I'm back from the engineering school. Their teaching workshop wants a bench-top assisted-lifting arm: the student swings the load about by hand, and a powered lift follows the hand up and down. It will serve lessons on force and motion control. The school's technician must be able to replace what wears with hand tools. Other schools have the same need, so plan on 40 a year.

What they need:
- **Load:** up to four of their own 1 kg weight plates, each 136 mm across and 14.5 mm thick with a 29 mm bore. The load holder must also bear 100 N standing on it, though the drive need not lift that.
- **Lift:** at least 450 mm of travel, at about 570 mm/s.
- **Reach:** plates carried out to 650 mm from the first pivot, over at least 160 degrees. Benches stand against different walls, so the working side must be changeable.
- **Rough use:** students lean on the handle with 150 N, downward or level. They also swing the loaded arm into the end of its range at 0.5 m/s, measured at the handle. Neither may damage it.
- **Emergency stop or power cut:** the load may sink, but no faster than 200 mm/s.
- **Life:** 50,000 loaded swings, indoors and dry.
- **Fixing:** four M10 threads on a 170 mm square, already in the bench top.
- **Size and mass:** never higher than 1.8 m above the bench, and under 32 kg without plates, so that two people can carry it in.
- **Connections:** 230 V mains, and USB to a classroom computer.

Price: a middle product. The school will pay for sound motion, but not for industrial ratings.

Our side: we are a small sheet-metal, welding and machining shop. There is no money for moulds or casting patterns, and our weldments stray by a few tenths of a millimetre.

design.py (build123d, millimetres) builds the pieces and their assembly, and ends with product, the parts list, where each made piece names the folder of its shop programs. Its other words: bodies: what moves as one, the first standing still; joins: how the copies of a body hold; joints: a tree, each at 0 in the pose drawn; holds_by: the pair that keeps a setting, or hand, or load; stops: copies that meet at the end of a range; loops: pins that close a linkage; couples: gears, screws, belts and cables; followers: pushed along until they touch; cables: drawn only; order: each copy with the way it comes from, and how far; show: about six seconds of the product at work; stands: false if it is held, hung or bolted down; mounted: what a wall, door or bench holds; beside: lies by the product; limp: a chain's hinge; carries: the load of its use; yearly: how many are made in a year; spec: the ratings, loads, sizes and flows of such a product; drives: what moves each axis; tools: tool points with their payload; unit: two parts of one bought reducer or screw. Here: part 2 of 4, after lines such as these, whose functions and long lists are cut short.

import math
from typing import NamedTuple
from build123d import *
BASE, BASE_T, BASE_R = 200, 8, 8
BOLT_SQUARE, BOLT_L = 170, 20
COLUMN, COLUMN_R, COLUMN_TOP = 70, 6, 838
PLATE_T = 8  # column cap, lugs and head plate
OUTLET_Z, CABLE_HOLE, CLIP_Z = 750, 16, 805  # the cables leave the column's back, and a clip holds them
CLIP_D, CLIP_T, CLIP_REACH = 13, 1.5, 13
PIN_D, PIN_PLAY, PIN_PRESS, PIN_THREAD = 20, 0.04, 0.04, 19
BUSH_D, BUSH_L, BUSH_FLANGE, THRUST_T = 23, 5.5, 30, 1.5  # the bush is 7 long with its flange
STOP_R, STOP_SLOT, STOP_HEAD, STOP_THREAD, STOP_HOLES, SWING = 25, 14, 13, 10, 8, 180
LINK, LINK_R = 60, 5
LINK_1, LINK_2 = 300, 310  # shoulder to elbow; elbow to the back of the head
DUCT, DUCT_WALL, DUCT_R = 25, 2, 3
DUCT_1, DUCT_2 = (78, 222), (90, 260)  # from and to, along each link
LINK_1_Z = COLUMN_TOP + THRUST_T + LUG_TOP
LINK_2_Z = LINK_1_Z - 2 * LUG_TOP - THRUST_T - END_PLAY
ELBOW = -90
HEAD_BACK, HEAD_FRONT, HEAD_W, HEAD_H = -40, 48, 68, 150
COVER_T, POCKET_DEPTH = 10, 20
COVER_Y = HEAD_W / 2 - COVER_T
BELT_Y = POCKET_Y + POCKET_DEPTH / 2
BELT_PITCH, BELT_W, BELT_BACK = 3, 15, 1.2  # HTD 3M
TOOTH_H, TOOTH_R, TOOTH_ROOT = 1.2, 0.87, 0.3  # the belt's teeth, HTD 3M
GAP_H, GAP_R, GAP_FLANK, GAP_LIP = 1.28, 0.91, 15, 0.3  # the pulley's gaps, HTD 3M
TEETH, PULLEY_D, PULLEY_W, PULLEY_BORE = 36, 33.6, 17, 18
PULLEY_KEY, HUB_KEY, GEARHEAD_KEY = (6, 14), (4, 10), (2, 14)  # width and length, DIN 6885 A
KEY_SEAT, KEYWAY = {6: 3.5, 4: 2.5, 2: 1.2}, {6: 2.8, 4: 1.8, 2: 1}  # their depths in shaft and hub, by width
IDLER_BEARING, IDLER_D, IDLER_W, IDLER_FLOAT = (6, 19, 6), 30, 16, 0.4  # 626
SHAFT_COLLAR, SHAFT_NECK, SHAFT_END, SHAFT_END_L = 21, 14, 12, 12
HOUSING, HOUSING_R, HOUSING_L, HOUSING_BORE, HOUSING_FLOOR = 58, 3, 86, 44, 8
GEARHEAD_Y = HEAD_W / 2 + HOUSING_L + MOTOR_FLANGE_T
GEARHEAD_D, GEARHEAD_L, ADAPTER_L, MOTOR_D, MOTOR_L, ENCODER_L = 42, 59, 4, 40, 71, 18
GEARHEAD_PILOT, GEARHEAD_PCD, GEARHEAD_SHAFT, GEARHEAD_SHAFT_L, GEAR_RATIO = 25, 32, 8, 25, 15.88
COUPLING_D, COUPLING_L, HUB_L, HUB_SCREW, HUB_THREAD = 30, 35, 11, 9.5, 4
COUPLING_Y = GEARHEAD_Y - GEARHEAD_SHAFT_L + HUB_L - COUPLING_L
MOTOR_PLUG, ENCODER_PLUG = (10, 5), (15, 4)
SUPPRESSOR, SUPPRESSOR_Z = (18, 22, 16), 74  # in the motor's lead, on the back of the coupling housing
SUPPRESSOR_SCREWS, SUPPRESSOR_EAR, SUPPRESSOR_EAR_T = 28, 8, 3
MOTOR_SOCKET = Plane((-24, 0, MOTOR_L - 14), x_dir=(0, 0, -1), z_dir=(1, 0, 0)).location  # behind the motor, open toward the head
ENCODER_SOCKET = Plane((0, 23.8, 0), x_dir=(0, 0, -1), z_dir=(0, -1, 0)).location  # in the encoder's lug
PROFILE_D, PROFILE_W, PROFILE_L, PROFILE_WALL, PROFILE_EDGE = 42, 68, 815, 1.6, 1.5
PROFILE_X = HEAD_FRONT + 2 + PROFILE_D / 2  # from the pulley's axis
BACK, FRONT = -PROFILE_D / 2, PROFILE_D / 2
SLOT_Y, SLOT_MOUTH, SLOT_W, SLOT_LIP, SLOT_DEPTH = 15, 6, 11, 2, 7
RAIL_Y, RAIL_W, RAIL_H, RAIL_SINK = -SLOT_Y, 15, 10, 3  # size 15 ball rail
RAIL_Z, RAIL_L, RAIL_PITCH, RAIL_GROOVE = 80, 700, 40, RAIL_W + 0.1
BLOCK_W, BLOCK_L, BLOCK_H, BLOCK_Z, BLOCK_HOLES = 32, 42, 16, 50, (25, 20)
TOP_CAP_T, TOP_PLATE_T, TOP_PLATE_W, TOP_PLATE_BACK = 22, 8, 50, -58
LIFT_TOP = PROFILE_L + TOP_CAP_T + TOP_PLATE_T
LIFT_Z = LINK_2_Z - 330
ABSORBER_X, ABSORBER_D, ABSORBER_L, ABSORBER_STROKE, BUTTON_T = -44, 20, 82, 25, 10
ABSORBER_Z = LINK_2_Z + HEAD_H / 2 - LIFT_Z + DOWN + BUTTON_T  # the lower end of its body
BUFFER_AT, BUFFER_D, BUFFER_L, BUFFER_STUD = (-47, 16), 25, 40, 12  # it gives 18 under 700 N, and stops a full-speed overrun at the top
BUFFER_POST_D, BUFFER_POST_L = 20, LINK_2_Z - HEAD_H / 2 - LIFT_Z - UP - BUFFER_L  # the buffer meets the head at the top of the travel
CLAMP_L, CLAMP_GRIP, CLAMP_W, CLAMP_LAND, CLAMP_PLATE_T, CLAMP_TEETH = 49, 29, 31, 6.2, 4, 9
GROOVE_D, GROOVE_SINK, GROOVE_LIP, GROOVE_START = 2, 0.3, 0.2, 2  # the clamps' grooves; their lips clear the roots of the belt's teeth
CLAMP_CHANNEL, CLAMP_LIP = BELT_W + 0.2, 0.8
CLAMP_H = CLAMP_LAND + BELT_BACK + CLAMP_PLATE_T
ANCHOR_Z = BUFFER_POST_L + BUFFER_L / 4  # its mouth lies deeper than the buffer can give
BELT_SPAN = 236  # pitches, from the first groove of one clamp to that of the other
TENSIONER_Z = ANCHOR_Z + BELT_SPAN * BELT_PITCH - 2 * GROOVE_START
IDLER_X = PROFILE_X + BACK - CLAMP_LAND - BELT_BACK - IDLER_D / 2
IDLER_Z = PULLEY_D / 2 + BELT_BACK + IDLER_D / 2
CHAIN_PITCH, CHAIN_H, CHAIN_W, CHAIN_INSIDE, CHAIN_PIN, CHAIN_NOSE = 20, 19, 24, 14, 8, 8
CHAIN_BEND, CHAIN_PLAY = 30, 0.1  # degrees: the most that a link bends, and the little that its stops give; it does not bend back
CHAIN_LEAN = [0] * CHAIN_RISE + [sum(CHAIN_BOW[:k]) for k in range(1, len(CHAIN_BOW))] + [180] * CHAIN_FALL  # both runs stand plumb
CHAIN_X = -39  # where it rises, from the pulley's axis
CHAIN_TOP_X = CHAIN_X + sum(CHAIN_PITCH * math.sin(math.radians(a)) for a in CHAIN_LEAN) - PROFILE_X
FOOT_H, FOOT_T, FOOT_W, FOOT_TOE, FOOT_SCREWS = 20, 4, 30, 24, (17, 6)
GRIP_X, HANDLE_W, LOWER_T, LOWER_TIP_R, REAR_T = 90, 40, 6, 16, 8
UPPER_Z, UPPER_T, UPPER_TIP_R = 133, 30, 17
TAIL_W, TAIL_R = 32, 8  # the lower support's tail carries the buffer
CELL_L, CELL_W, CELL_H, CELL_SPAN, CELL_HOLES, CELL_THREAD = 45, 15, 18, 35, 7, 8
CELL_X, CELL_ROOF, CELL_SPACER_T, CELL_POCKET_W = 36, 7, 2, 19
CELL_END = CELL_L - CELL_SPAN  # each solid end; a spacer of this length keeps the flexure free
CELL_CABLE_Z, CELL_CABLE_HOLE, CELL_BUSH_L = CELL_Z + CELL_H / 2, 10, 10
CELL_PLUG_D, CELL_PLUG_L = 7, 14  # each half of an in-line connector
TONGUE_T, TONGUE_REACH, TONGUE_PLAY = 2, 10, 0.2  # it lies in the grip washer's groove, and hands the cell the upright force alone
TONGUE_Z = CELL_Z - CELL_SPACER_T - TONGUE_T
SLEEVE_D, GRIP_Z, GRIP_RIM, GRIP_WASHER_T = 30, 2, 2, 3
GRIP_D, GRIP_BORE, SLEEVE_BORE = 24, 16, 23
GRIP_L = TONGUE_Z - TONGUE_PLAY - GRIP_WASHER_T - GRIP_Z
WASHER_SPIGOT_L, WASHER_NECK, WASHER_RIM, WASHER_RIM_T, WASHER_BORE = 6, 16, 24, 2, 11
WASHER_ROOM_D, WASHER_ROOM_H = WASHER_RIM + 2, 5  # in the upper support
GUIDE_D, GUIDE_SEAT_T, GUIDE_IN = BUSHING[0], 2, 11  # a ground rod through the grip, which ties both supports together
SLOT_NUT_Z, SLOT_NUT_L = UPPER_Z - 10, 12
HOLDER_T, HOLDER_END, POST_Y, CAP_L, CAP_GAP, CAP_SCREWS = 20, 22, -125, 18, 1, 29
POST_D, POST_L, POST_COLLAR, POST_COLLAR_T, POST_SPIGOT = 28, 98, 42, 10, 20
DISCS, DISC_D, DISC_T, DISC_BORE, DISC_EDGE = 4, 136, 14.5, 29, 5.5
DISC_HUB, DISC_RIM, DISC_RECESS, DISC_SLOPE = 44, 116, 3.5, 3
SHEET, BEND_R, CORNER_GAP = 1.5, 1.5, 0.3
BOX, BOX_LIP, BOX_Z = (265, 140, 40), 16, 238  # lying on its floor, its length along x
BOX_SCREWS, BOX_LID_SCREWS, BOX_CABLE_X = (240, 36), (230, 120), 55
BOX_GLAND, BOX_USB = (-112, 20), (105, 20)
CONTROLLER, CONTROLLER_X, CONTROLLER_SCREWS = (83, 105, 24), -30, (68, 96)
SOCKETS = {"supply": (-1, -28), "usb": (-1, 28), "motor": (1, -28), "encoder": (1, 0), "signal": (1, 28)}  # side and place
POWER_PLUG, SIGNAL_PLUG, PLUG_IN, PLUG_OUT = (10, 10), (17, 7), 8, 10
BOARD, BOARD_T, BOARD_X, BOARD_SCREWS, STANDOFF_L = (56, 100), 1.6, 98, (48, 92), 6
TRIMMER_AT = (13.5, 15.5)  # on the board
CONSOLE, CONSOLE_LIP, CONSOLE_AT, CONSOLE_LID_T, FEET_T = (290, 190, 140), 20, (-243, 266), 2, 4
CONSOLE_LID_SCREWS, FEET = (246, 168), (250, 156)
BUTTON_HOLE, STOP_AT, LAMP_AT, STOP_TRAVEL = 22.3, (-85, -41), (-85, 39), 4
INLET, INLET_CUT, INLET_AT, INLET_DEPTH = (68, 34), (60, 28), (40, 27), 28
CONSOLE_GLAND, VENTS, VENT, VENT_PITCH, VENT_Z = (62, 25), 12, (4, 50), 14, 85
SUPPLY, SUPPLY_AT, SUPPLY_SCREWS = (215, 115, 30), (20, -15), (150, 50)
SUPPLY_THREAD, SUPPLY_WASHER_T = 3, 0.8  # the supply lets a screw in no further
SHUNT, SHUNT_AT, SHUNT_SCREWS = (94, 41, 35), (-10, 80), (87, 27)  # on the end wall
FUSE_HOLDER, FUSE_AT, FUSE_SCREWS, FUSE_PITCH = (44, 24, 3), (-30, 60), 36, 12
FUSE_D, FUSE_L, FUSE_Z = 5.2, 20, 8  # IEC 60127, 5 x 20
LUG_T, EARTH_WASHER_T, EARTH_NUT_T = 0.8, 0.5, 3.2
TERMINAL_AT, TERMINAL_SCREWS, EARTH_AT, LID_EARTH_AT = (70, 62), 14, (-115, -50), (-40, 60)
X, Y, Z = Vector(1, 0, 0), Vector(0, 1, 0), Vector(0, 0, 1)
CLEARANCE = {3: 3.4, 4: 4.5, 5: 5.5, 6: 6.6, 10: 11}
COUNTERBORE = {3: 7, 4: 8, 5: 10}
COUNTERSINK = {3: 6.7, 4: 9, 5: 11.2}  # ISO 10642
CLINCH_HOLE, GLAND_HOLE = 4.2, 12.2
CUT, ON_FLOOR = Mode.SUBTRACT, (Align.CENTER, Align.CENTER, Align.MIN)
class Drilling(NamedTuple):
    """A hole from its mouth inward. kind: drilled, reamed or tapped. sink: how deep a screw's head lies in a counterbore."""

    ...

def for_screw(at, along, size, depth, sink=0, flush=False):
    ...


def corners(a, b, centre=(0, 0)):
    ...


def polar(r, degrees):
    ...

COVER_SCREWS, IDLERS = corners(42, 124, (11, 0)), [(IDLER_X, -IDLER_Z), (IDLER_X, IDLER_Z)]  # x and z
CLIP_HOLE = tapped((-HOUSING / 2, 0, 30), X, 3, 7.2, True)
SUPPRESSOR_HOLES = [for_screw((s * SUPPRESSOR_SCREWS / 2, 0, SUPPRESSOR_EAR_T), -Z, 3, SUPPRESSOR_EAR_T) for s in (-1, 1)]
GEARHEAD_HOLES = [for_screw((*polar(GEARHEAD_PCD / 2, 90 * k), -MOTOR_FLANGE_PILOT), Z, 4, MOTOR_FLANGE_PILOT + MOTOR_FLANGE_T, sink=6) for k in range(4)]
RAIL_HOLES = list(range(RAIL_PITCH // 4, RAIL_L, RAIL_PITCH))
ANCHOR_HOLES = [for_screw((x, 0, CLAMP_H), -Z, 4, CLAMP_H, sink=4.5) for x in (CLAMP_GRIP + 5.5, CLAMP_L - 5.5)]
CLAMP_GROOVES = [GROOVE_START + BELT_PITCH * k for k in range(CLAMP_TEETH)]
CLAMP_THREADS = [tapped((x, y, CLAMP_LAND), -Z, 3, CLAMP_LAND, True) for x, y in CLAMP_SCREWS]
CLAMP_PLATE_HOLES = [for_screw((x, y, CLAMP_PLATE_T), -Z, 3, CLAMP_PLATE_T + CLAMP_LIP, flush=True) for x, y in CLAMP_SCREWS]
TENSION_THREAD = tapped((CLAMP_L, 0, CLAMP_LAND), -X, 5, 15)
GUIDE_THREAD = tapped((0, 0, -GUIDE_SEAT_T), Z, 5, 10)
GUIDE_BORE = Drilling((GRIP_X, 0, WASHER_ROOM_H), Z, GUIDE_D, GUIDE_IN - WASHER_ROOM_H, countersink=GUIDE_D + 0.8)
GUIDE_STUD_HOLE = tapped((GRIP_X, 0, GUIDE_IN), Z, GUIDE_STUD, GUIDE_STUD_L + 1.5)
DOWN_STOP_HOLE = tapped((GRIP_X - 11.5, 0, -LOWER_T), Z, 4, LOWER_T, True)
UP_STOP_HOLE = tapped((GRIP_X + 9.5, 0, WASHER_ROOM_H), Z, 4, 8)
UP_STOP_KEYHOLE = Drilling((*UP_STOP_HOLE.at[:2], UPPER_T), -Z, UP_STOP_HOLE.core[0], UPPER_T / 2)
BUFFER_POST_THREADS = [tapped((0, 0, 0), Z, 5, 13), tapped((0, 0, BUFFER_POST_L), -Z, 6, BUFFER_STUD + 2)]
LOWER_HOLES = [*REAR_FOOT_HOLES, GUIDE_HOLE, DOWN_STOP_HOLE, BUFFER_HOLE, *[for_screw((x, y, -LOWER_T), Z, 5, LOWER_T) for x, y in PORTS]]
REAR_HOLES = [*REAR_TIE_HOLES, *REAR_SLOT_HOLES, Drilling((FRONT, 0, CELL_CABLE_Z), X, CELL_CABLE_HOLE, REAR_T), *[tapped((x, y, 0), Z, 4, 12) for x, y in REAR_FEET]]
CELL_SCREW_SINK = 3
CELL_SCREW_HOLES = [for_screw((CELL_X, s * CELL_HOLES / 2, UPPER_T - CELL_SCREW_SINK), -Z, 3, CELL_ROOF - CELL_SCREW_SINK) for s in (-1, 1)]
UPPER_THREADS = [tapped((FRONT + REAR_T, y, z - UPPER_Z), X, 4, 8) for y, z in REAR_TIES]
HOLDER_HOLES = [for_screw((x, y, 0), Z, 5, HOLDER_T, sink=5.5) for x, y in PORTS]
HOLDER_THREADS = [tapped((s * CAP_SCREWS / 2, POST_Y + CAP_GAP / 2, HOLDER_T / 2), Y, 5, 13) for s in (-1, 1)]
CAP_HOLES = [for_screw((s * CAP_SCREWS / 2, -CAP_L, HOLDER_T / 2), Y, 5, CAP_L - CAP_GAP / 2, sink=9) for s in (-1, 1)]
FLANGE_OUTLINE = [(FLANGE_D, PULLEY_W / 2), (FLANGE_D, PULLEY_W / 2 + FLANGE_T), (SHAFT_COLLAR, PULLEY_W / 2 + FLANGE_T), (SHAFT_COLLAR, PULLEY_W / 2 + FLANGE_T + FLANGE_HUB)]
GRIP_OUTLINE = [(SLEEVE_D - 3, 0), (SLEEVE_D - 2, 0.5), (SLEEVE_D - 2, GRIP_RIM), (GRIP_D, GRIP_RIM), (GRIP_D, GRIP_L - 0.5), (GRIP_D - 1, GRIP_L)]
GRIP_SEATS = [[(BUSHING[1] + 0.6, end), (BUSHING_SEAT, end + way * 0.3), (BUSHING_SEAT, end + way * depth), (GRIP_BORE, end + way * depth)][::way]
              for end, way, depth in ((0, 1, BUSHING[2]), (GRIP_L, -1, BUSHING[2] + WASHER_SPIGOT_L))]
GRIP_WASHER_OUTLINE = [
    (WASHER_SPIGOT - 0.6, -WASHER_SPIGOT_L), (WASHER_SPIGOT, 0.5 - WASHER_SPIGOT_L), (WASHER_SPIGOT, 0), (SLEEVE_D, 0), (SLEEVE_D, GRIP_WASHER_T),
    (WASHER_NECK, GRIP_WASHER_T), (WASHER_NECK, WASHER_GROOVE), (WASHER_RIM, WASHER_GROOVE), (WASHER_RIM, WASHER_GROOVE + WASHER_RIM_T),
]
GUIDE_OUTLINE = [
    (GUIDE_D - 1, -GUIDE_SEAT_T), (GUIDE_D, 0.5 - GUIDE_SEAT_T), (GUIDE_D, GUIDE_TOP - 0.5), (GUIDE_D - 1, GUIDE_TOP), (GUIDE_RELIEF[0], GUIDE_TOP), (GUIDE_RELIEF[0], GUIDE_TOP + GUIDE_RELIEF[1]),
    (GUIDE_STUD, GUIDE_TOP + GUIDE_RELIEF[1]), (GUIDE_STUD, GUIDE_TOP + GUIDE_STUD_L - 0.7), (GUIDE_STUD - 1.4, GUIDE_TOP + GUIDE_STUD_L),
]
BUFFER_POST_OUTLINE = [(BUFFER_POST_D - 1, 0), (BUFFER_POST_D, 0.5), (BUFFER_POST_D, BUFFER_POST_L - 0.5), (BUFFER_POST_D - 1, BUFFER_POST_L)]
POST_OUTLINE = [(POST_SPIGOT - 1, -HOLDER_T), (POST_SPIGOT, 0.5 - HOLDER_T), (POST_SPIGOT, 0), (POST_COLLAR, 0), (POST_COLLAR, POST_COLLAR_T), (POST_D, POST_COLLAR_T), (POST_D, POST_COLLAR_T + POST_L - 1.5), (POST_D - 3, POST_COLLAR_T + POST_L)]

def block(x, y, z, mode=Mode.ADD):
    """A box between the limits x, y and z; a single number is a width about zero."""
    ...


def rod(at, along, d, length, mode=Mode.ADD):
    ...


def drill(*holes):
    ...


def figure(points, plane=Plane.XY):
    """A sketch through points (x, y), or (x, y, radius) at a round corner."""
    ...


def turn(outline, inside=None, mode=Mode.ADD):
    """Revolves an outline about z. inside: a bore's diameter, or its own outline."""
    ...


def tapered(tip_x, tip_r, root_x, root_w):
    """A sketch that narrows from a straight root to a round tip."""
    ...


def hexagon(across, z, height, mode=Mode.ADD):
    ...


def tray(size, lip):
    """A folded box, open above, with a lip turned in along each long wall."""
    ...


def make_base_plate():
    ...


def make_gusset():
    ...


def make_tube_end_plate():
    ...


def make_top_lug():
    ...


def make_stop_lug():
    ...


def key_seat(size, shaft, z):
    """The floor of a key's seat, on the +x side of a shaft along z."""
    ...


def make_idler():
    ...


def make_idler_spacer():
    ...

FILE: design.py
def belt_clamp(*holes):
    """A toothed bed for the belt's end, which enters at x = 0, and a block behind it."""
    with BuildPart() as clamp:
        block((0, CLAMP_L), CLAMP_W, (0, CLAMP_LAND))
        block((CLAMP_GRIP, CLAMP_L), CLAMP_W, (0, CLAMP_H))
        with BuildSketch(Plane.XZ):
            with Locations(*[(x, CLAMP_LAND - GROOVE_SINK + 1) for x in CLAMP_GROOVES]):
                SlotCenterToCenter(2, GROOVE_D, rotation=90)
            with Locations(*[(x, CLAMP_LAND) for x in CLAMP_GROOVES]):
                RegularPolygon(GROOVE_D / 2 + GROOVE_LIP, 4)
        extrude(amount=CLAMP_W / 2, both=True, mode=CUT)
        drill(*CLAMP_THREADS, *holes)
    return clamp.part


def make_belt_anchor():
    return belt_clamp(*ANCHOR_HOLES)


def make_belt_tensioner():
    return belt_clamp(TENSION_THREAD)


def make_clamp_plate():
    with BuildPart() as plate:
        block((0.5, CLAMP_GRIP - 0.5), CLAMP_W, (-CLAMP_LIP, CLAMP_PLATE_T))
        block((0, CLAMP_GRIP), CLAMP_CHANNEL, (-CLAMP_LIP, 0), CUT)  # keeps the belt in line
        drill(*CLAMP_PLATE_HOLES)
    return plate.part


def make_buffer_post():
    with BuildPart() as post:
        turn(BUFFER_POST_OUTLINE)
        drill(*BUFFER_POST_THREADS)
    return post.part


# ---------------------------------------------------------------- handle and load holder
def make_lower_support():
    root, side = FRONT + REAR_T + 2, PROFILE_W / 2
    half = [(BACK, -side, PROFILE_EDGE), (FRONT, -side, PROFILE_EDGE), (FRONT, -HANDLE_W / 2, 6), (root, -HANDLE_W / 2)]
    end, edge = BUFFER_AT[0] - BUFFER_POST_D / 2, BUFFER_AT[1] + BUFFER_POST_D / 2
    tail = [(BACK, edge, 6), (end, edge, TAIL_R), (end, edge - TAIL_W, TAIL_R), (BACK, edge - TAIL_W, 6)]
    with BuildPart() as support:
        extrude(figure(half + [(p[0], -p[1], *p[2:]) for p in half[::-1]] + tail), LOWER_T, dir=-Z)
        extrude(tapered(GRIP_X, LOWER_TIP_R, root, HANDLE_W), LOWER_T, dir=-Z)
        drill(Drilling((GRIP_X, 0, 0), -Z, GUIDE_D, GUIDE_SEAT_T, countersink=GUIDE_D + 0.6))
        drill(*LOWER_HOLES)
    return support.part


def make_rear_support():
    with BuildPart() as support:
        block((FRONT, FRONT + REAR_T), HANDLE_W, (0, UPPER_Z + UPPER_T))
        drill(*REAR_HOLES)
    return support.part


def cell_pocket(start):
    end = CELL_X + CELL_SPAN + TONGUE_REACH + 1
    return [(start, -CELL_POCKET_W / 2), (end, -CELL_POCKET_W / 2, 4.5), (end, CELL_POCKET_W / 2, 4.5), (start, CELL_POCKET_W / 2)]


def make_upper_support():
    with BuildPart() as support:
        extrude(tapered(GRIP_X, UPPER_TIP_R, FRONT + REAR_T, HANDLE_W), UPPER_T, dir=Z)
        extrude(figure(cell_pocket(FRONT + REAR_T)), UPPER_T - CELL_ROOF, dir=Z, mode=CUT)
        with BuildSketch(Plane.XY.offset(UPPER_T)):
            with Locations((CELL_X, 0)):
                SlotCenterToCenter(CELL_HOLES, COUNTERBORE[3], rotation=90)
        extrude(amount=-CELL_SCREW_SINK, mode=CUT)
        rod((GRIP_X, 0, 0), Z, WASHER_ROOM_D, WASHER_ROOM_H, CUT)
        drill(*CELL_SCREW_HOLES, GUIDE_BORE, GUIDE_STUD_HOLE, UP_STOP_HOLE, UP_STOP_KEYHOLE, *UPPER_THREADS)
    return support.part


def cell_shim(reach, thickness):
    """A plate on one solid end of the cell, reaching so far from its two screws."""
    with BuildPart() as shim:
        with BuildSketch():
            with Locations(((reach - CELL_END / 2) / 2, 0)):
                RectangleRounded(reach + CELL_END / 2, CELL_W + 1, 1)
            with GridLocations(0, CELL_HOLES, 1, 2):
                Circle(CLEARANCE[3] / 2, mode=CUT)
        extrude(amount=thickness)
    return shim.part


def make_sensor_spacer():
    return cell_shim(CELL_END / 2, CELL_SPACER_T)


def make_sensor_tongue():
    return cell_shim(TONGUE_REACH, TONGUE_T)


def make_grip_washer():
    with BuildPart() as washer:
        turn(GRIP_WASHER_OUTLINE, WASHER_BORE)
    return washer.part


def make_grip():
    with BuildPart() as grip:
        turn(GRIP_OUTLINE, GRIP_SEATS[0] + GRIP_SEATS[1])
    return grip.part


def make_sleeve():
    return ring(SLEEVE_BORE, SLEEVE_D, GRIP_L - GRIP_RIM)


def make_guide():
    with BuildPart() as guide:  # takes all of the grip's side force
        turn(GUIDE_OUTLINE)
        drill(GUIDE_THREAD)
    return guide.part


def make_tool_holder():
    with BuildPart() as holder:
        extrude(figure([(BACK, POST_Y + CAP_GAP / 2), (FRONT, POST_Y + CAP_GAP / 2), (FRONT, HOLDER_END, PROFILE_EDGE), (BACK, HOLDER_END, PROFILE_EDGE)]), HOLDER_T, dir=Z)
        rod((0, POST_Y, 0), Z, POST_SPIGOT, HOLDER_T, CUT)
        drill(*HOLDER_HOLES, *HOLDER_THREADS)
    return holder.part


def make_post_clamp():
    with BuildPart() as clamp:
        extrude(figure([(BACK, -CAP_L, PROFILE_EDGE), (FRONT, -CAP_L, PROFILE_EDGE), (FRONT, -CAP_GAP / 2), (BACK, -CAP_GAP / 2)]), HOLDER_T, dir=Z)
        rod((0, 0, 0), Z, POST_SPIGOT, HOLDER_T, CUT)
        drill(*CAP_HOLES)
    return clamp.part


def make_post():
    with BuildPart() as post:
        turn(POST_OUTLINE)
    return post.part


def make_disc():
    top, web = DISC_T / 2, DISC_T / 2 - DISC_RECESS
    half = [(DISC_BORE / 2, top), (DISC_HUB / 2, top, 2), (DISC_HUB / 2 + DISC_SLOPE, web, 3), (DISC_RIM / 2 - DISC_SLOPE, web, 3), (DISC_RIM / 2, top, 2), (DISC_D / 2 - 0.4, top, DISC_EDGE)]
    with BuildPart() as disc:
        revolve(figure(half + [(DISC_D / 2, 0)] + [(p[0], -p[1], *p[2:]) for p in half[::-1]], Plane.XZ), Axis.Z)
    return disc.part


# ---------------------------------------------------------------- control box and console
BOX_STANDOFFS = corners(*CONTROLLER_SCREWS, (CONTROLLER_X, 0)) + corners(*BOARD_SCREWS, (BOARD_X, 0))
TERMINAL_STANDOFFS = [(TERMINAL_AT[0], TERMINAL_AT[1] + s * TERMINAL_SCREWS / 2) for s in (-1, 1)]
FUSE_STANDOFFS = [(FUSE_AT[0] + s * FUSE_SCREWS / 2, FUSE_AT[1]) for s in (-1, 1)]


def make_control_box():
    with BuildPart() as box:
        tray(BOX, BOX_LIP)
        drill(*[for_screw((x, y, 0), Z, 3, SHEET) for x, y in corners(*BOX_SCREWS)], Drilling((BOX_CABLE_X, 0, 0), Z, CABLE_HOLE, SHEET))
        drill(*[Drilling((x, y, 0), Z, CLINCH_HOLE, SHEET) for x, y in BOX_STANDOFFS])
        drill(*[Drilling((x, y, BOX[2]), -Z, CLINCH_HOLE, SHEET) for x, y in corners(*BOX_LID_SCREWS)])
        drill(Drilling((BOX_GLAND[0], -BOX[1] / 2, BOX_GLAND[1]), Y, GLAND_HOLE, SHEET), Drilling((BOX_USB[0], BOX[1] / 2, BOX_USB[1]), -Y, GLAND_HOLE, SHEET))
    return box.part


def make_control_box_lid():
    with BuildPart() as lid:
        with BuildSketch():
            RectangleRounded(*BOX[:2], 1)
        extrude(amount=SHEET)
        drill(*[for_screw((x, y, 0), Z, 3, SHEET) for x, y in corners(*BOX_LID_SCREWS)])
        rod((BOARD_X + TRIMMER_AT[0], TRIMMER_AT[1], 0), Z, 5, SHEET, CUT)  # a driver reaches the zero trimmer
    return lid.part


def make_conditioner_board():
    with BuildPart() as board:
        with BuildSketch():
            Rectangle(*BOARD)
            with Locations(*corners(*BOARD_SCREWS)):
                Circle(1.6, mode=CUT)
        extrude(amount=BOARD_T)
    return board.part


def make_console_box():
    with BuildPart() as box:
        tray(CONSOLE, CONSOLE_LIP)
        drill(*[for_screw((x, y, 0), Z, 4, SHEET) for x, y in corners(*SUPPLY_SCREWS, SUPPLY_AT)], Drilling((*EARTH_AT, 0), Z, 4, SHEET))
        drill(*[Drilling((x, y, 0), Z, CLINCH_HOLE, SHEET) for x, y in TERMINAL_STANDOFFS + FUSE_STANDOFFS])
        drill(*[Drilling((x, y, CONSOLE[2]), -Z, CLINCH_HOLE, SHEET) for x, y in corners(*CONSOLE_LID_SCREWS)])
        drill(Drilling((CONSOLE[0] / 2, *CONSOLE_GLAND), -X, GLAND_HOLE, SHEET), *[Drilling((CONSOLE[0] / 2, y, z), -X, CLINCH_HOLE, SHEET) for y, z in corners(*SHUNT_SCREWS, SHUNT_AT)])
        with BuildSketch(Plane.YZ.offset(-CONSOLE[0] / 2)):
            with Locations(INLET_AT):
                Rectangle(*INLET_CUT)
        extrude(amount=SHEET, mode=CUT)
        with BuildSketch(Plane.XZ.offset(-CONSOLE[1] / 2)):  # vents in the back
            with Locations((0, VENT_Z)), GridLocations(VENT_PITCH, 0, VENTS, 1):
                SlotOverall(VENT[1], VENT[0], rotation=90)
        extrude(amount=SHEET, mode=CUT)
    return box.part


def make_console_lid():
    with BuildPart() as lid:
        with BuildSketch():
            RectangleRounded(*CONSOLE[:2], 1)
        extrude(amount=CONSOLE_LID_T)
        drill(*[for_screw((x, y, 0), Z, 3, CONSOLE_LID_T) for x, y in corners(*CONSOLE_LID_SCREWS)], Drilling((*LID_EARTH_AT, 0), Z, 4, CONSOLE_LID_T))
        drill(*[Drilling((*at, 0), Z, BUTTON_HOLE, CONSOLE_LID_T) for at in (STOP_AT, LAMP_AT)])  # IEC 60947-5-1 panel holes
    return lid.part


# ---------------------------------------------------------------- bought: fasteners and bearings
def ring(bore, outside, length):
    with BuildPart() as part:
        Cylinder(outside / 2, length, align=ON_FLOOR)
        Cylinder(bore / 2, length, align=ON_FLOOR, mode=CUT)
    return part.part

def cap_screw(d, length):
    head, key = {3: (5.5, 2.5), 4: (7, 3), 5: (8.5, 4), 6: (10, 5), STOP_THREAD: (STOP_HEAD, 8)}[d]
    with BuildPart() as screw:
        turn([(0.8 * d, -length), (d, 0.1 * d - length), (d, 0), (head, 0), (head, 0.9 * d), (head - 0.2 * d, d)])
        hexagon(key, 0.45 * d, d, CUT)
    return screw.part


def button_screw(d, length):
    head, key = {3: (5.7, 2), 4: (7.6, 2.5), 5: (9.5, 3), 8: (14, 5), 10: (17.5, 6)}[d]
    with BuildPart() as screw:
        with BuildSketch(Plane.XZ):
            with BuildLine():
                Polyline((0.38 * d, 0.55 * d), (0, 0.55 * d), (0, -length), (0.42 * d, -length), (d / 2, 0.08 * d - length), (d / 2, 0), (head / 2, 0), (head / 2, 0.08 * d))
                RadiusArc((head / 2, 0.08 * d), (0.38 * d, 0.55 * d), -d)
            make_face()
        revolve(axis=Axis.Z)
        hexagon(key, 0.22 * d, d, CUT)
    return screw.part


def sunk_screw(d, length):
    with BuildPart() as screw:
        turn([(0.8 * d, -length), (d, 0.1 * d - length), (d, (d - COUNTERSINK[d]) / 2), (COUNTERSINK[d], 0)])
        hexagon({3: 2, 4: 2.5, 5: 3}[d], -0.44 * d, d, CUT)
    return screw.part


def set_screw(d, length):
    with BuildPart() as screw:
        turn([(0.8 * d, -length), (d, 0.1 * d - length), (d, 0)])
        hexagon(d / 2, -0.6 * d, d, CUT)
    return screw.part


def nut(d, across, height, insert=0):
    with BuildPart() as part:
        hexagon(across, 0, height)
        turn([(across, 0), (1.16 * across, 0.06 * across), (1.16 * across, height - 0.06 * across), (across, height)], mode=Mode.INTERSECT)
        if insert:
            turn([(0.94 * across, height), (0.8 * across, height + insert)])
        rod((0, 0, 0), Z, d, height + insert, CUT)
    return part.part


def dowel(d, length):
    with BuildPart() as pin:
        turn([(0.8 * d, 0), (d, 0.1 * d), (d, length - 0.1 * d), (0.8 * d, length)])
    return pin.part


def inner_ring(bore, outside, width):
    return ring(bore, bore + 0.32 * (outside - bore), width)


def outer_ring(bore, outside, width):
    return ring(bore + 0.36 * (outside - bore), outside, width)


def make_bush():
    with BuildPart() as bush:  # sold 0.1 over its seat; drawn as pressed in
        turn([(BUSH_D - 0.6, -BUSH_L), (BUSH_D + 0.04, 0.6 - BUSH_L), (BUSH_D + 0.04, 0), (BUSH_FLANGE, 0), (BUSH_FLANGE, THRUST_T)], PIN_D)
    return bush.part


def key(size, shaft, z):
    with BuildPart() as part:
        extrude(key_seat(size, shaft, z), size[0])
    return part.part


def make_slot_nut():
    with BuildPart() as part:  # its neck lies in the slot's mouth
        block(SLOT_NUT_L, SLOT_W - 1.2, (-SLOT_LIP, 1 - SLOT_DEPTH))
        block(SLOT_NUT_L, SLOT_MOUTH - 0.3, (-0.4, -SLOT_LIP))
        rod((0, 0, 0), -Z, 3, SLOT_DEPTH, CUT)
    return part.part


def make_clinch_nut():
    with BuildPart() as part:
        turn([(CLINCH_HOLE, -0.9), (CLINCH_HOLE, 0), (6.3, 0), (6.3, 1.5)], 3)
    return part.part


def make_stud():
    with BuildPart() as stud:
        turn([(4, 0), (4, 11.5), (3.1, 12)])
    return stud.part


def make_foot():
    with BuildPart() as foot:
        turn([(8.4, -FEET_T), (10, 0)])
    return foot.part


# ---------------------------------------------------------------- bought: guide, pulley, belt, coupling, gearmotor, absorber, buffer, cell, chain
def make_rail():
    with BuildPart() as rail:
        block((-RAIL_H, 0), RAIL_W, (0, RAIL_L))
        for s in (-1, 1):
            rod((3 - RAIL_H, s * RAIL_W / 2, 0), Z, 3, RAIL_L, CUT)  # the ball tracks
        drill(*[Drilling((-RAIL_H, 0, z), X, 3.5, RAIL_H, counterbore=6, sink=4.5) for z in RAIL_HOLES])
    return rail.part


def make_guide_block():
    with BuildPart() as carriage:
        block((-BLOCK_H, -4), BLOCK_W, BLOCK_L)
        block((-RAIL_H - 0.3, 0), RAIL_W + 0.1, BLOCK_L, CUT)
        for s in (-1, 1):
            rod((3 - RAIL_H, s * RAIL_W / 2, -BLOCK_L / 2), Z, 2.9, BLOCK_L)  # the rows of balls
        for y, z in corners(*BLOCK_HOLES):
            rod((-BLOCK_H, y, z), X, 3, 4.5, CUT)
    return carriage.part


def make_pulley():
    land, flank = PULLEY_D / 2, math.radians(GAP_FLANK)
    apex = land - GAP_H + GAP_R - GAP_R / math.sin(flank)  # where a gap's flanks would meet
    mouth = (land + 0.5 - apex) * math.tan(flank)
    gap = figure([(apex, 0, GAP_R), (land + 0.5, -mouth), (land + 0.5, mouth)])
    with BuildPart() as pulley:
        with BuildSketch() as wheel:
            Circle(land)
            with PolarLocations(0, TEETH):
                add(gap, mode=CUT)
            fillet([v for v in wheel.vertices() if abs(Vector(v).length - land) < 1e-4], GAP_LIP)
        extrude(amount=PULLEY_W / 2, both=True)
        for s in (-1, 1):
            turn([(d, s * z) for d, z in FLANGE_OUTLINE])
        rod((0, 0, -POCKET_DEPTH), Z, PULLEY_BORE, 2 * POCKET_DEPTH, CUT)
        block((0, PULLEY_BORE / 2 + KEYWAY[PULLEY_KEY[0]]), PULLEY_KEY[0], 2 * POCKET_DEPTH, CUT)
    return pulley.part


def make_belt():
    """The open belt as it lies along the profile."""
    with BuildSketch() as pitch:
        Rectangle(BELT_BACK, BELT_PITCH, align=(Align.MAX, Align.CENTER))
        with Locations((TOOTH_H - TOOTH_R, 0)):
            Circle(TOOTH_R)
        fillet([v for v in pitch.vertices() if abs(v.X) < 1e-4 and abs(v.Y) < TOOTH_R], TOOTH_ROOT)
    with BuildPart() as belt:
        with BuildSketch(Plane.XZ.offset(-BELT_W / 2)):
            with Locations(*[(0, BELT_PITCH * k - CLAMP_GROOVES[-1]) for k in range(BELT_SPAN + 2 * CLAMP_TEETH - 1)]):
                add(pitch.sketch)
        extrude(amount=BELT_W)
    return belt.part


def make_belt_loop():
    land, back, middle, idler = PULLEY_D / 2, PULLEY_D / 2 + BELT_BACK, PULLEY_D / 2 - TOOTH_H + TOOTH_R, IDLER_D / 2
    with BuildPart() as loop:
        with BuildSketch(Plane.XZ) as section:
            with BuildLine():
                tip = (IDLER_X + idler, IDLER_Z - math.sqrt((idler + BELT_BACK) ** 2 - idler**2))
                Polyline((-land, 0), (-back, 0))
                RadiusArc((-back, 0), (0, back), back)
                Line((0, back), (IDLER_X, back))
                RadiusArc((IDLER_X, back), (IDLER_X + idler, IDLER_Z), -idler)
                Line((IDLER_X + idler, IDLER_Z), tip)
                RadiusArc(tip, (IDLER_X, land), idler + BELT_BACK)
                Line((IDLER_X, land), (0, land))
                RadiusArc((0, land), (-land, 0), -land)
            make_face()
            mirror(about=Plane.XZ)
            wrapped = [polar(middle, 90 + 360 * k / TEETH) for k in range(TEETH // 2 + 1)]
            teeth = wrapped + [(BELT_PITCH * k, s * middle) for k in range(1, int(IDLER_X / BELT_PITCH)) for s in (-1, 1)]
            with Locations(*teeth):
                Circle(TOOTH_R)
            on_land = [v for v in section.vertices() if abs(math.hypot(min(v.X, 0), v.Y) - land) < 1e-4]
            fillet([v for v in on_land if any(abs(math.dist((v.X, v.Y), at) - TOOTH_R) < 1e-4 for at in teeth)], TOOTH_ROOT)
        extrude(amount=BELT_W / 2, both=True)
    return loop.part


def jaws(count, first, z, height):
    for k in range(count):
        with Locations(Pos(0, 0, z) * Rot(0, 0, first + 360 * k / count - 22.5)):
            Cylinder(COUPLING_D / 2, height, 45, align=(Align.NONE, Align.NONE, Align.NONE))


def jaw_hub(bore, key_w):
    """A hub with a keyway for the torque, and opposite it a slit that the screw draws shut."""
    with BuildPart() as hub:
        jaws(2, 0, HUB_L, COUPLING_L - 2 * HUB_L - 1.5)
        rod((0, 0, HUB_L), Z, COUPLING_D / 2, COUPLING_L, CUT)
        turn([(COUPLING_D, 0), (COUPLING_D, HUB_L)], bore)
        block(key_w, (0, -bore / 2 - KEYWAY[key_w]), (0, HUB_L), CUT)
        block(1, (0, COUPLING_D), (0, HUB_L), CUT)
        rod((0, HUB_SCREW, HUB_L / 2), -X, HUB_THREAD, COUPLING_D / 2, CUT)
        drill(Drilling((COUPLING_D / 2, HUB_SCREW, HUB_L / 2), -X, CLEARANCE[HUB_THREAD], COUPLING_D / 2, counterbore=7.4, sink=COUPLING_D / 2 - 4))
    return hub.part


def make_coupling_hub():
    return jaw_hub(SHAFT_END, HUB_KEY[0])


def make_gearhead_hub():
    return jaw_hub(GEARHEAD_SHAFT, GEARHEAD_KEY[0])


def make_spider():
    with BuildPart() as spider:
        jaws(4, 45, 0, COUPLING_L - 2 * HUB_L - 3)
        rod((0, 0, 0), Z, COUPLING_D / 2, COUPLING_L - 2 * HUB_L - 3)
        rod((0, 0, 0), Z, SHAFT_END + 1, COUPLING_L, CUT)
    return spider.part


def make_gearhead_case():
    with BuildPart() as case:
        turn([(GEARHEAD_PILOT - 0.04, -2), (GEARHEAD_PILOT - 0.04, 0), (GEARHEAD_D - 1, 0), (GEARHEAD_D, 0.5), (GEARHEAD_D, GEARHEAD_L)], [(GEARHEAD_SHAFT + 0.06, -2), (GEARHEAD_SHAFT + 0.06, 22), (35, 22), (35, GEARHEAD_L)])
        for h in GEARHEAD_HOLES:
            rod((*h.at[:2], 0), Z, 4, 10, CUT)
    return case.part


def make_gearhead_output():
    with BuildPart() as output:  # keyed shaft and planet carriers, without their teeth
        turn([(GEARHEAD_SHAFT - 1, -GEARHEAD_SHAFT_L), (GEARHEAD_SHAFT, 0.5 - GEARHEAD_SHAFT_L), (GEARHEAD_SHAFT, 22.1), (34, 22.1), (34, GEARHEAD_L - 0.1)])
        extrude(Rot(0, 0, 90) * key_seat(GEARHEAD_KEY, GEARHEAD_SHAFT, 1 + GEARHEAD_KEY[1] / 2 - GEARHEAD_SHAFT_L), GEARHEAD_KEY[0])
        rod((0, 0, GEARHEAD_L), -Z, 11, 14, CUT)
    return output.part


def make_motor_adapter():
    return ring(6.06, GEARHEAD_D, ADAPTER_L)


def make_motor_case():
    with BuildPart() as case:
        turn([(MOTOR_D, 0), (MOTOR_D, MOTOR_L - 1), (MOTOR_D - 2, MOTOR_L)], [(6.06, 0), (6.06, 6), (34, 6), (34, MOTOR_L - 14), (6.06, MOTOR_L - 14), (6.06, MOTOR_L)])
        with Locations(MOTOR_SOCKET):  # on the brush terminals
            block((-PLUG_IN - 2, 0), MOTOR_PLUG[0] + 3, (-MOTOR_PLUG[1] / 2 - 1.5, MOTOR_PLUG[1] / 2 + 3))
        plug_body(MOTOR_PLUG, (-PLUG_IN, 0), CUT, MOTOR_SOCKET)
    return case.part


def make_motor_rotor():
    with BuildPart() as rotor:  # sun pinion, winding and code wheel
        turn([(10, -16), (10, -5), (6, -5), (6, 6.1), (33, 6.1), (33, MOTOR_L - 14.1), (6, MOTOR_L - 14.1), (6, MOTOR_L + 8), (24, MOTOR_L + 8), (24, MOTOR_L + 9)])
    return rotor.part


def make_encoder():
    with BuildPart() as encoder:
        extrude(figure([(-15, -17, 14), (15, -17, 14), (15, 27, 3), (-15, 27, 3)]), ENCODER_L, dir=Z)
        rod((0, 0, 0), Z, 26, 12, CUT)
        plug_body(ENCODER_PLUG, (-PLUG_IN, 0), CUT, ENCODER_SOCKET)
    return encoder.part


def make_absorber_body():
    with BuildPart() as body:
        turn([(ABSORBER_D - 2, 0), (ABSORBER_D, 1), (ABSORBER_D, ABSORBER_L), (ABSORBER_D - 1, ABSORBER_L), (ABSORBER_D - 1, ABSORBER_L + 7), (ABSORBER_D - 3, ABSORBER_L + 8)])
        turn([(6.06, 0), (6.06, 10), (12.1, 10), (12.1, 20 + ABSORBER_STROKE)], mode=CUT)
    return body.part


def make_absorber_plunger():
    with BuildPart() as plunger:
        turn([(14, -ABSORBER_STROKE - BUTTON_T), (16, 1 - ABSORBER_STROKE - BUTTON_T), (16, -ABSORBER_STROKE), (6, -ABSORBER_STROKE), (6, 10), (12, 10), (12, 18)])
    return plunger.part


def make_buffer():
    with BuildPart() as buffer:
        turn([(5, -BUFFER_STUD), (6, 0.5 - BUFFER_STUD), (6, 0), (BUFFER_D, 0), (BUFFER_D, BUFFER_L - 2), (BUFFER_D - 4, BUFFER_L)])
    return buffer.part


def make_load_cell():
    window, lobe = CELL_SPAN - CELL_END, 8
    with BuildPart() as cell:  # the fixed end's screws stand at x = 0
        block((-CELL_END / 2, CELL_SPAN + CELL_END / 2), CELL_W, (0, CELL_H))
        with BuildSketch(Plane.XZ):
            with Locations((CELL_SPAN / 2, CELL_H / 2)):
                Rectangle(window - lobe, lobe)
                with GridLocations(window - lobe, 0, 2, 1):
                    SlotOverall(CELL_H - 3, lobe, rotation=90)
        extrude(amount=CELL_W, both=True, mode=CUT)
        for s in (-1, 1):
            rod((0, s * CELL_HOLES / 2, CELL_H), -Z, 3, CELL_THREAD, CUT)
            rod((CELL_SPAN, s * CELL_HOLES / 2, 0), Z, 3, CELL_THREAD, CUT)
    return cell.part


CHAIN_SPLIT = CHAIN_INSIDE / 2 + 2  # between a link's inner and outer plates


def chain_pin_end(z, start):
    """Inner plates from start up to a pivot at z, their pins, and the shoulders that stop the next link."""
    for s in (-1, 1):
        inner, outer = s * CHAIN_INSIDE / 2, s * (CHAIN_SPLIT - 0.1)
        block(CHAIN_H, (inner, outer), (start, z - 3))
        block(CHAIN_H, (outer, s * CHAIN_W / 2), (start, z - CHAIN_NOSE))
        rod((0, inner, z), s * Y, 2 * CHAIN_NOSE, abs(outer - inner))
        rod((0, outer, z), s * Y, CHAIN_PIN - 0.1, CHAIN_W / 2 - CHAIN_SPLIT)


def chain_eye_end(z, end):
    """Outer plates round a pivot at z. Their noses stop the link straight one way, and at its bend the other way."""
    rise = math.tan(math.radians(CHAIN_BEND))
    knee = CHAIN_NOSE * math.tan(math.radians(CHAIN_BEND / 2))
    nose = [(-CHAIN_H / 2, z - CHAIN_NOSE, 2), (knee, z - CHAIN_NOSE, CHAIN_NOSE), (CHAIN_H / 2, z - CHAIN_NOSE + (CHAIN_H / 2 - knee) * rise), (CHAIN_H / 2, end), (-CHAIN_H / 2, end)]
    for s in (-1, 1):
        extrude(figure(nose, Plane.XZ.offset(-s * (CHAIN_SPLIT + 0.1))), CHAIN_W / 2 - CHAIN_SPLIT - 0.1, dir=s * Y)
    rod((0, -CHAIN_W / 2, z), Y, CHAIN_PIN, CHAIN_W, CUT)


def make_chain_link():
    with BuildPart() as link:
        chain_pin_end(CHAIN_PITCH, CHAIN_NOSE + 0.4)
        chain_eye_end(0, CHAIN_PITCH / 2)
        for s in (-1, 1):
            block((s * (CHAIN_H / 2 - 1.5), s * CHAIN_H / 2), 2 * CHAIN_SPLIT - 0.2, (5.5, CHAIN_PITCH - 5.5))  # the crossbars
    return link.part


def chain_foot():
    """The sole of a chain bracket, with a rib on each side."""
    block((-CHAIN_H / 2, FOOT_TOE), FOOT_W, (0, FOOT_T))
    for s in (-1, 1):
        extrude(figure([(-CHAIN_H / 2, FOOT_T), (FOOT_TOE, FOOT_T), (FOOT_TOE, 9), (CHAIN_H / 2, FOOT_H + 2), (-CHAIN_H / 2, FOOT_H + 2)], Plane.XZ.offset(-s * FOOT_W / 2)), (FOOT_W - CHAIN_W) / 2 - 0.3, dir=-s * Y)
        drill(for_screw((FOOT_SCREWS[0], s * FOOT_SCREWS[1], FOOT_T), -Z, 4, FOOT_T))
    rod((0, 0, 0), Z, 10, FOOT_T, CUT)


def make_chain_head_bracket():
    with BuildPart() as bracket:
        chain_foot()
        chain_pin_end(FOOT_H, FOOT_T)
    return bracket.part


def make_chain_top_bracket():
    with BuildPart() as eye:
        chain_eye_end(-FOOT_H, -FOOT_T)
    with BuildPart() as bracket:
        chain_foot()
        add(eye.part, rotation=(0, 180, 0))
    return bracket.part


# ---------------------------------------------------------------- bought: electrics
def plug_body(size, length, mode=Mode.ADD, at=Location()):
    """A plug along x, with the rib that keys it."""
    with Locations(at):
        block(length, *size, mode)
        block(length, (1, 3), (size[1] / 2, size[1] / 2 + 1), mode)


def socket_place(name):
    side, y = SOCKETS[name]
    return Pos(side * CONTROLLER[0] / 2, y, CONTROLLER[2] / 2) * Rot(0, 0, 90 - 90 * side)


def make_controller():
    with BuildPart() as controller:
        block(*CONTROLLER[:2], (0, 2))
        block(CONTROLLER[0], CONTROLLER_SCREWS[1] - 10, (0, CONTROLLER[2]))
        drill(*[for_screw((x, y, 2), -Z, 3, 2) for x, y in corners(*CONTROLLER_SCREWS)])
        for name in SOCKETS:
            plug_body(POWER_PLUG if name in ("supply", "motor") else SIGNAL_PLUG, (-PLUG_IN, 0), CUT, socket_place(name))
    return controller.part


def plug(size):
    with BuildPart() as part:
        plug_body(size, (-PLUG_IN, PLUG_OUT))
    return part.part


def cell_plug_nose(mode):
    """The connector's nose, with the flat that keys it."""
    with BuildSketch() as nose:
        Circle(CELL_PLUG_D / 2 - 1)
        with Locations((CELL_PLUG_D - 1.5, 0)):
            Rectangle(CELL_PLUG_D, CELL_PLUG_D, mode=CUT)
    extrude(nose.sketch, CELL_PLUG_L / 2, dir=Z, mode=mode)


def make_cell_plug():
    with BuildPart() as part:
        rod((0, 0, 0), -Z, CELL_PLUG_D, CELL_PLUG_L)
        cell_plug_nose(Mode.ADD)
    return part.part


def make_cell_socket():
    with BuildPart() as part:
        rod((0, 0, 0), Z, CELL_PLUG_D, CELL_PLUG_L)
        cell_plug_nose(CUT)
    return part.part


def make_gland():
    with BuildPart() as gland:
        turn([(12, -8), (12, 5.5), (16.8, 5.5), (16.8, 16), (15.9, 17.1), (12, 22)])
        hexagon(15, 0, 3.5)
        rod((0, 0, -8), Z, 6.5, 30, CUT)
    return gland.part


def make_usb_socket():
    with BuildPart() as socket:
        turn([(10, -18), (10, -10), (12, -10), (12, 0), (17, 0), (17, 4), (15, 5)])
        block(8, 3.2, (-3, 5), CUT)
    return socket.part


def grommet(grip):
    with BuildPart() as part:
        turn([(CABLE_HOLE + 2, -grip - 1.5), (CABLE_HOLE + 4, -grip), (CABLE_HOLE, -grip), (CABLE_HOLE, 0), (CABLE_HOLE + 4, 0), (CABLE_HOLE + 2, 1.5)], CABLE_HOLE - 3)
    return part.part


def make_cable_clip():
    with BuildPart() as clip:
        block((-5, CLIP_REACH), 10, (0, CLIP_T))
        rod((CLIP_REACH, -5, CLIP_D / 2), Y, CLIP_D, 10)
        rod((CLIP_REACH, -5, CLIP_D / 2), Y, 10.5, 10, CUT)
        drill(for_screw((0, 0, CLIP_T), -Z, 3, CLIP_T))
    return clip.part


def make_motor_suppressor():
    width, length, height = SUPPRESSOR
    with BuildPart() as suppressor:  # its leads leave at both ends; its screws bond its case to the motor's can
        with BuildSketch():
            SlotCenterToCenter(SUPPRESSOR_SCREWS, SUPPRESSOR_EAR)
        extrude(amount=SUPPRESSOR_EAR_T)
        with BuildSketch():
            RectangleRounded(width, length, 2)
        extrude(amount=height)
        drill(*SUPPRESSOR_HOLES)
    return suppressor.part


def make_supply():
    length, width, height = SUPPLY
    with BuildPart() as supply:
        block(length, width, (0, height))
        block((-length / 2, 16 - length / 2), 90, (14, height), CUT)  # the shelf of its terminal strip
        for x, y in corners(*SUPPLY_SCREWS):
            rod((x, y, 0), Z, 4, SUPPLY_THREAD + 1, CUT)
    return supply.part


def make_shunt_regulator():
    length, width, height = SHUNT
    with BuildPart() as shunt:
        block(length, width, (0, 2))
        block(length - 16, width, (0, height))
        drill(*[for_screw((x, y, 2), -Z, 3, 2) for x, y in corners(*SHUNT_SCREWS)])
    return shunt.part


def make_inlet():
    with BuildPart() as inlet:  # IEC 60320 C14 socket, fuse drawer and switch, snapped into the wall
        extrude(figure([(x, y, 2) for x, y in [(-INLET[0] / 2, -INLET[1] / 2), (INLET[0] / 2, -INLET[1] / 2), (INLET[0] / 2, INLET[1] / 2), (-INLET[0] / 2, INLET[1] / 2)]]), 3, dir=Z)
        block(INLET_CUT[0] - 0.2, INLET_CUT[1] - 0.2, (-INLET_DEPTH, 0))
        for s in (-1, 1):
            edge = s * (INLET_CUT[0] / 2 - 0.1)
            block((edge - s * 1.2, edge - s * 2.4), INLET_CUT[1], (-16, 0), CUT)
            block((edge, edge - s * 2.4), INLET_CUT[1], (-1, 0), CUT)
            extrude(figure([(edge, -SHEET), (edge + s * 0.7, -SHEET), (edge, -SHEET - 6)], Plane.XZ), 6, both=True)
        extrude(figure([(-25, -12), (-13, -12), (-9, -8), (-9, 8), (-13, 12), (-25, 12)], Plane.XY.offset(3)), 17, dir=-Z, mode=CUT)
        for x, y in ((-19, -7), (-19, 7), (-15, 0)):
            block((x - 2, x + 2), (y - 1, y + 1), (-14, 0))
        block((-5, 5), 22, (2.5, 3), CUT)
        block((10, 24), 20, (-4, 3), CUT)
    return inlet.part


def make_rocker():
    with BuildPart() as rocker:
        extrude(figure([(-10, -4), (10, -4), (10, 3.5), (0, 3.5), (-10, 6.5)], Plane.YZ), 7, both=True)
    return rocker.part


def make_stop_switch():
    with BuildPart() as switch:
        turn([(21, -45), (21, -12), (22, -12), (22, 0), (29, 0), (29, 9), (27, 11)])
        turn([(18.1, 4 - STOP_TRAVEL), (18.1, 8), (14.1, 8), (14.1, 11)], mode=CUT)
    return switch.part


def make_mushroom():
    with BuildPart() as head:
        revolve(figure([(0, 4), (9, 4), (9, 8), (7, 8), (7, 15.5), (13, 15.5), (14, 22), (18.5, 28), (18.5, 34, 3), (10, 35.5), (0, 36)], Plane.XZ), Axis.Z)
    return head.part


def make_lamp():
    with BuildPart() as lamp:
        revolve(figure([(0, -40), (10.5, -40), (10.5, -12), (11, -12), (11, 0), (14.5, 0), (14.5, 14, 3), (0, 15)], Plane.XZ), Axis.Z)
    return lamp.part


def make_terminal_block():
    with BuildPart() as terminal:
        block(24, 24, (0, 3))
        for s in (-1, 1):
            block((s * 4, s * 12), 24, (0, 14))
        drill(*[for_screw((0, s * TERMINAL_SCREWS / 2, 3), -Z, 3, 3) for s in (-1, 1)])
    return terminal.part


def make_fuse_holder():
    length, width, base = FUSE_HOLDER
    with BuildPart() as holder:
        block(length, width, (0, base))
        for x, y in corners(FUSE_L - 5, FUSE_PITCH):  # the clips
            block((x - 2, x + 2), (y - FUSE_D / 2 - 0.5, y + FUSE_D / 2 + 0.5), (base, FUSE_Z + 2))
            rod((x - 2, y, FUSE_Z), X, FUSE_D, 4, CUT)
            block((x - 2, x + 2), (y - FUSE_D / 2 + 0.35, y + FUSE_D / 2 - 0.35), (base + 1, FUSE_Z + 2), CUT)
        for x, y in corners(length - 8, FUSE_PITCH + 4):  # the terminals
            block((x - 4, x + 4), (y - 4, y + 4), (base, FUSE_Z + 2))
        drill(*[for_screw((s * FUSE_SCREWS / 2, 0, base), -Z, 3, base) for s in (-1, 1)])
    return holder.part


def make_fuse():
    cap = 5
    with BuildPart() as fuse:
        turn([(FUSE_D, 0), (FUSE_D, cap), (FUSE_D - 0.4, cap), (FUSE_D - 0.4, FUSE_L - cap), (FUSE_D, FUSE_L - cap), (FUSE_D, FUSE_L)])
    return fuse.part


def make_earth_lug():
    with BuildPart() as lug:
        rod((0, 0, 0), Z, 8, LUG_T)
        block((0, 10), 4, (0, LUG_T))
        rod((8, 0, 2), X, 4, 8)
        rod((0, 0, 0), Z, 4.3, LUG_T, CUT)
    return lug.part


# ---------------------------------------------------------------- places
def facing(at, z_dir, x_dir=None):
    return Plane(origin=at, x_dir=x_dir, z_dir=z_dir).location


BENCH = Pos(0, 0, BOLT_L - BASE_T)  # the bench's top: the table bolts go this far into it
CAP = BENCH * Pos(0, 0, COLUMN_TOP)
ARM_1 = BENCH * Pos(0, 0, LINK_1_Z)
ARM_2 = BENCH * Pos(LINK_1, 0, LINK_2_Z) * Rot(0, 0, ELBOW)
ARM_1_ENDS = [ARM_1, ARM_1 * Pos(LINK_1, 0, 0) * Rot(0, 0, 180)]
HEAD = ARM_2 * Pos(LINK_2 - HEAD_BACK, 0, 0)
DRIVE = HEAD * facing((0, 0, 0), Y, X)  # z along the pulley's axis, y down
GEARHEAD = DRIVE * Pos(0, 0, GEARHEAD_Y)
MOTOR = GEARHEAD * Pos(0, 0, GEARHEAD_L + ADAPTER_L)
COUPLING_HOUSING = DRIVE * Pos(0, 0, HEAD_W / 2)
MOTOR_FLANGE = COUPLING_HOUSING * Pos(0, 0, HOUSING_L)
HUBS = [DRIVE * Pos(0, 0, COUPLING_Y) * Rot(0, 0, 90), DRIVE * Pos(0, 0, COUPLING_Y + COUPLING_L) * Rot(180, 0, 0)]
IDLER_PLACES = [HEAD * facing((x, BELT_Y - IDLER_W / 2, z), Y, X) for x, z in IDLERS]
HEAD_PLATE = ARM_2 * facing((LINK_2 - PLATE_T, 0, 0), X, Y)
COVER = HEAD * Pos(0, COVER_Y, 0)
CLIPS = [COUPLING_HOUSING * facing(CLIP_HOLE.at, -X, -Y), BENCH * facing((CLIP_REACH, COLUMN / 2, CLIP_Z), Y, -X)]
SUPPRESSOR_PLACE = COUPLING_HOUSING * facing((-HOUSING / 2, 0, SUPPRESSOR_Z), -X, -Y)
LIFT = HEAD * Pos(PROFILE_X, 0, LIFT_Z - LINK_2_Z)
TOP_PLATE = LIFT * Pos(0, 0, PROFILE_L + TOP_CAP_T)
CLAMPS = [LIFT * facing((BACK, BELT_Y, ANCHOR_Z), -X, -Z), LIFT * facing((BACK, BELT_Y, TENSIONER_Z), -X, Z)]
CLAMP_PLATES = [place * Pos(0, 0, CLAMP_H - CLAMP_PLATE_T) for place in CLAMPS]
ABSORBER = LIFT * Pos(ABSORBER_X, 0, ABSORBER_Z)
CHAIN_FEET = [HEAD * Pos(CHAIN_X, 0, HEAD_H / 2), LIFT * Pos(CHAIN_TOP_X, 0, LIFT_TOP)]
OVERLOAD_STOPS = [LIFT * facing((*DOWN_STOP_HOLE.at[:2], GRIP_Z), -Z), LIFT * Pos(*UP_STOP_HOLE.at[:2], TONGUE_Z + TONGUE_T + WASHER_RIM_T + TONGUE_PLAY)]
TONGUE = LIFT * Pos(CELL_X + CELL_SPAN, 0, TONGUE_Z)
CELL_PLUGS = [  # in the handle's cable bush, and on the floor of the second duct, just inside its mouth
    LIFT * facing((FRONT + 3 - CELL_PLUG_L, 0, CELL_CABLE_Z), -X, Z),
    ARM_2 * facing((DUCT_2[1] - CELL_PLUG_L - 1, 0, LINK / 2 + DUCT_WALL + CELL_PLUG_D / 2), -X, Z),
]
MOTOR_PLUGS = [MOTOR * MOTOR_SOCKET, MOTOR * Pos(0, 0, MOTOR_L) * ENCODER_SOCKET]
UPPER, GRIP, HOLDER = LIFT * Pos(0, 0, UPPER_Z), LIFT * Pos(GRIP_X, 0, GRIP_Z), LIFT * Pos(0, 0, -LOWER_T - HOLDER_T)
POST = LIFT * Pos(0, POST_Y, -LOWER_T)
BOX_PLACE = BENCH * facing((0, COLUMN / 2, BOX_Z), Y, Z)
BOX_SEATS = [BOX_PLACE * Pos(x, y, SHEET) for x, y in corners(*BOX_SCREWS)]
BOX_LID_SEATS = [BOX_PLACE * Pos(x, y, BOX[2] + SHEET) for x, y in corners(*BOX_LID_SCREWS)]
CONTROLLER_PLACE = BOX_PLACE * Pos(CONTROLLER_X, 0, STANDOFF_L)
BOARD_PLACE = BOX_PLACE * Pos(BOARD_X, 0, STANDOFF_L)
CONSOLE_PLACE = BENCH * Pos(*CONSOLE_AT, FEET_T)
LID = CONSOLE_PLACE * Pos(0, 0, CONSOLE[2])
INLET_PLACE = CONSOLE_PLACE * facing((-CONSOLE[0] / 2, *INLET_AT), -X, -Y)
GLANDS = [BOX_PLACE * facing((BOX_GLAND[0], -BOX[1] / 2, BOX_GLAND[1]), -Y, X), CONSOLE_PLACE * facing((CONSOLE[0] / 2, *CONSOLE_GLAND), X, Y)]
USB = BOX_PLACE * facing((BOX_USB[0], BOX[1] / 2, BOX_USB[1]), Y, X)
STUDS = [CONSOLE_PLACE * Pos(*EARTH_AT, 0) * Rot(0, 0, 90), LID * Pos(*LID_EARTH_AT, CONSOLE_LID_T) * Rot(0, 180, 0)]

LUGS = [place * Pos(0, 0, t) for place, t in zip(STUDS, (SHEET, CONSOLE_LID_T))]  # on bare metal, masked from the coat
LUGS += [LUGS[0] * Pos(0, 0, k * LUG_T + EARTH_WASHER_T + EARTH_NUT_T) * Rot(0, 0, a) for k, a in ((1, -30), (2, 30))]  # the mains earth lies under a nut of its own
EARTH_WASHERS = [LUGS[k] * Pos(0, 0, LUG_T) for k in (0, 1, 3)]
FUSE_PLACE = CONSOLE_PLACE * Pos(*FUSE_AT, STANDOFF_L)
FUSES = [FUSE_PLACE * facing((-FUSE_L / 2, s * FUSE_PITCH / 2, FUSE_Z), X) for s in (-1, 1)]
SUPPLY_SEATS = [CONSOLE_PLACE * facing((x, y, 0), -Z) for x, y in corners(*SUPPLY_SCREWS, SUPPLY_AT)]
SHUNT_WALL = CONSOLE_PLACE * facing((CONSOLE[0] / 2, *SHUNT_AT), -X, Y)
SHUNT_PLACE = SHUNT_WALL * Pos(0, 0, STANDOFF_L)
CHAIN = [CHAIN_FEET[0] * Pos(0, 0, FOOT_H)]
for before, lean in zip(CHAIN_LEAN, CHAIN_LEAN[1:] + [180]):
    CHAIN.append(CHAIN[-1] * Pos(0, 0, CHAIN_PITCH) * Rot(0, lean - before, 0))  # each link's eye; the last is the top bracket's

if __name__ == "__main__":
    gusset, end_plate, top_lug, stop_lug, bush = make_gusset(), make_tube_end_plate(), make_top_lug(), make_stop_lug(), make_bush()
    idler, spacer, carriage, fuse, slot_nut = make_idler(), make_idler_spacer(), make_guide_block(), make_fuse(), make_slot_nut()
    link, disc, clamp_plate, gland, clinch_nut = make_chain_link(), make_disc(), make_clamp_plate(), make_gland(), make_clinch_nut()
    lock_nut, gland_nut, standoff, lug = nut(12, 18, 10.8, 3.6), nut(12, 18, 6), ring(3, CLINCH_HOLE, STANDOFF_L), make_earth_lug()
    m3x6, m4x10, m5x16, m5x40 = button_screw(3, 6), cap_screw(4, 10), cap_screw(5, 16), cap_screw(5, 40)

    def each(piece, places):
        return [place * piece for place in places]

    def screws(piece, place, holes):
        return [place * h.seat * piece for h in holes]

    assembly = Compound(children=[
        BENCH * make_base_plate(),  # Base plate-1
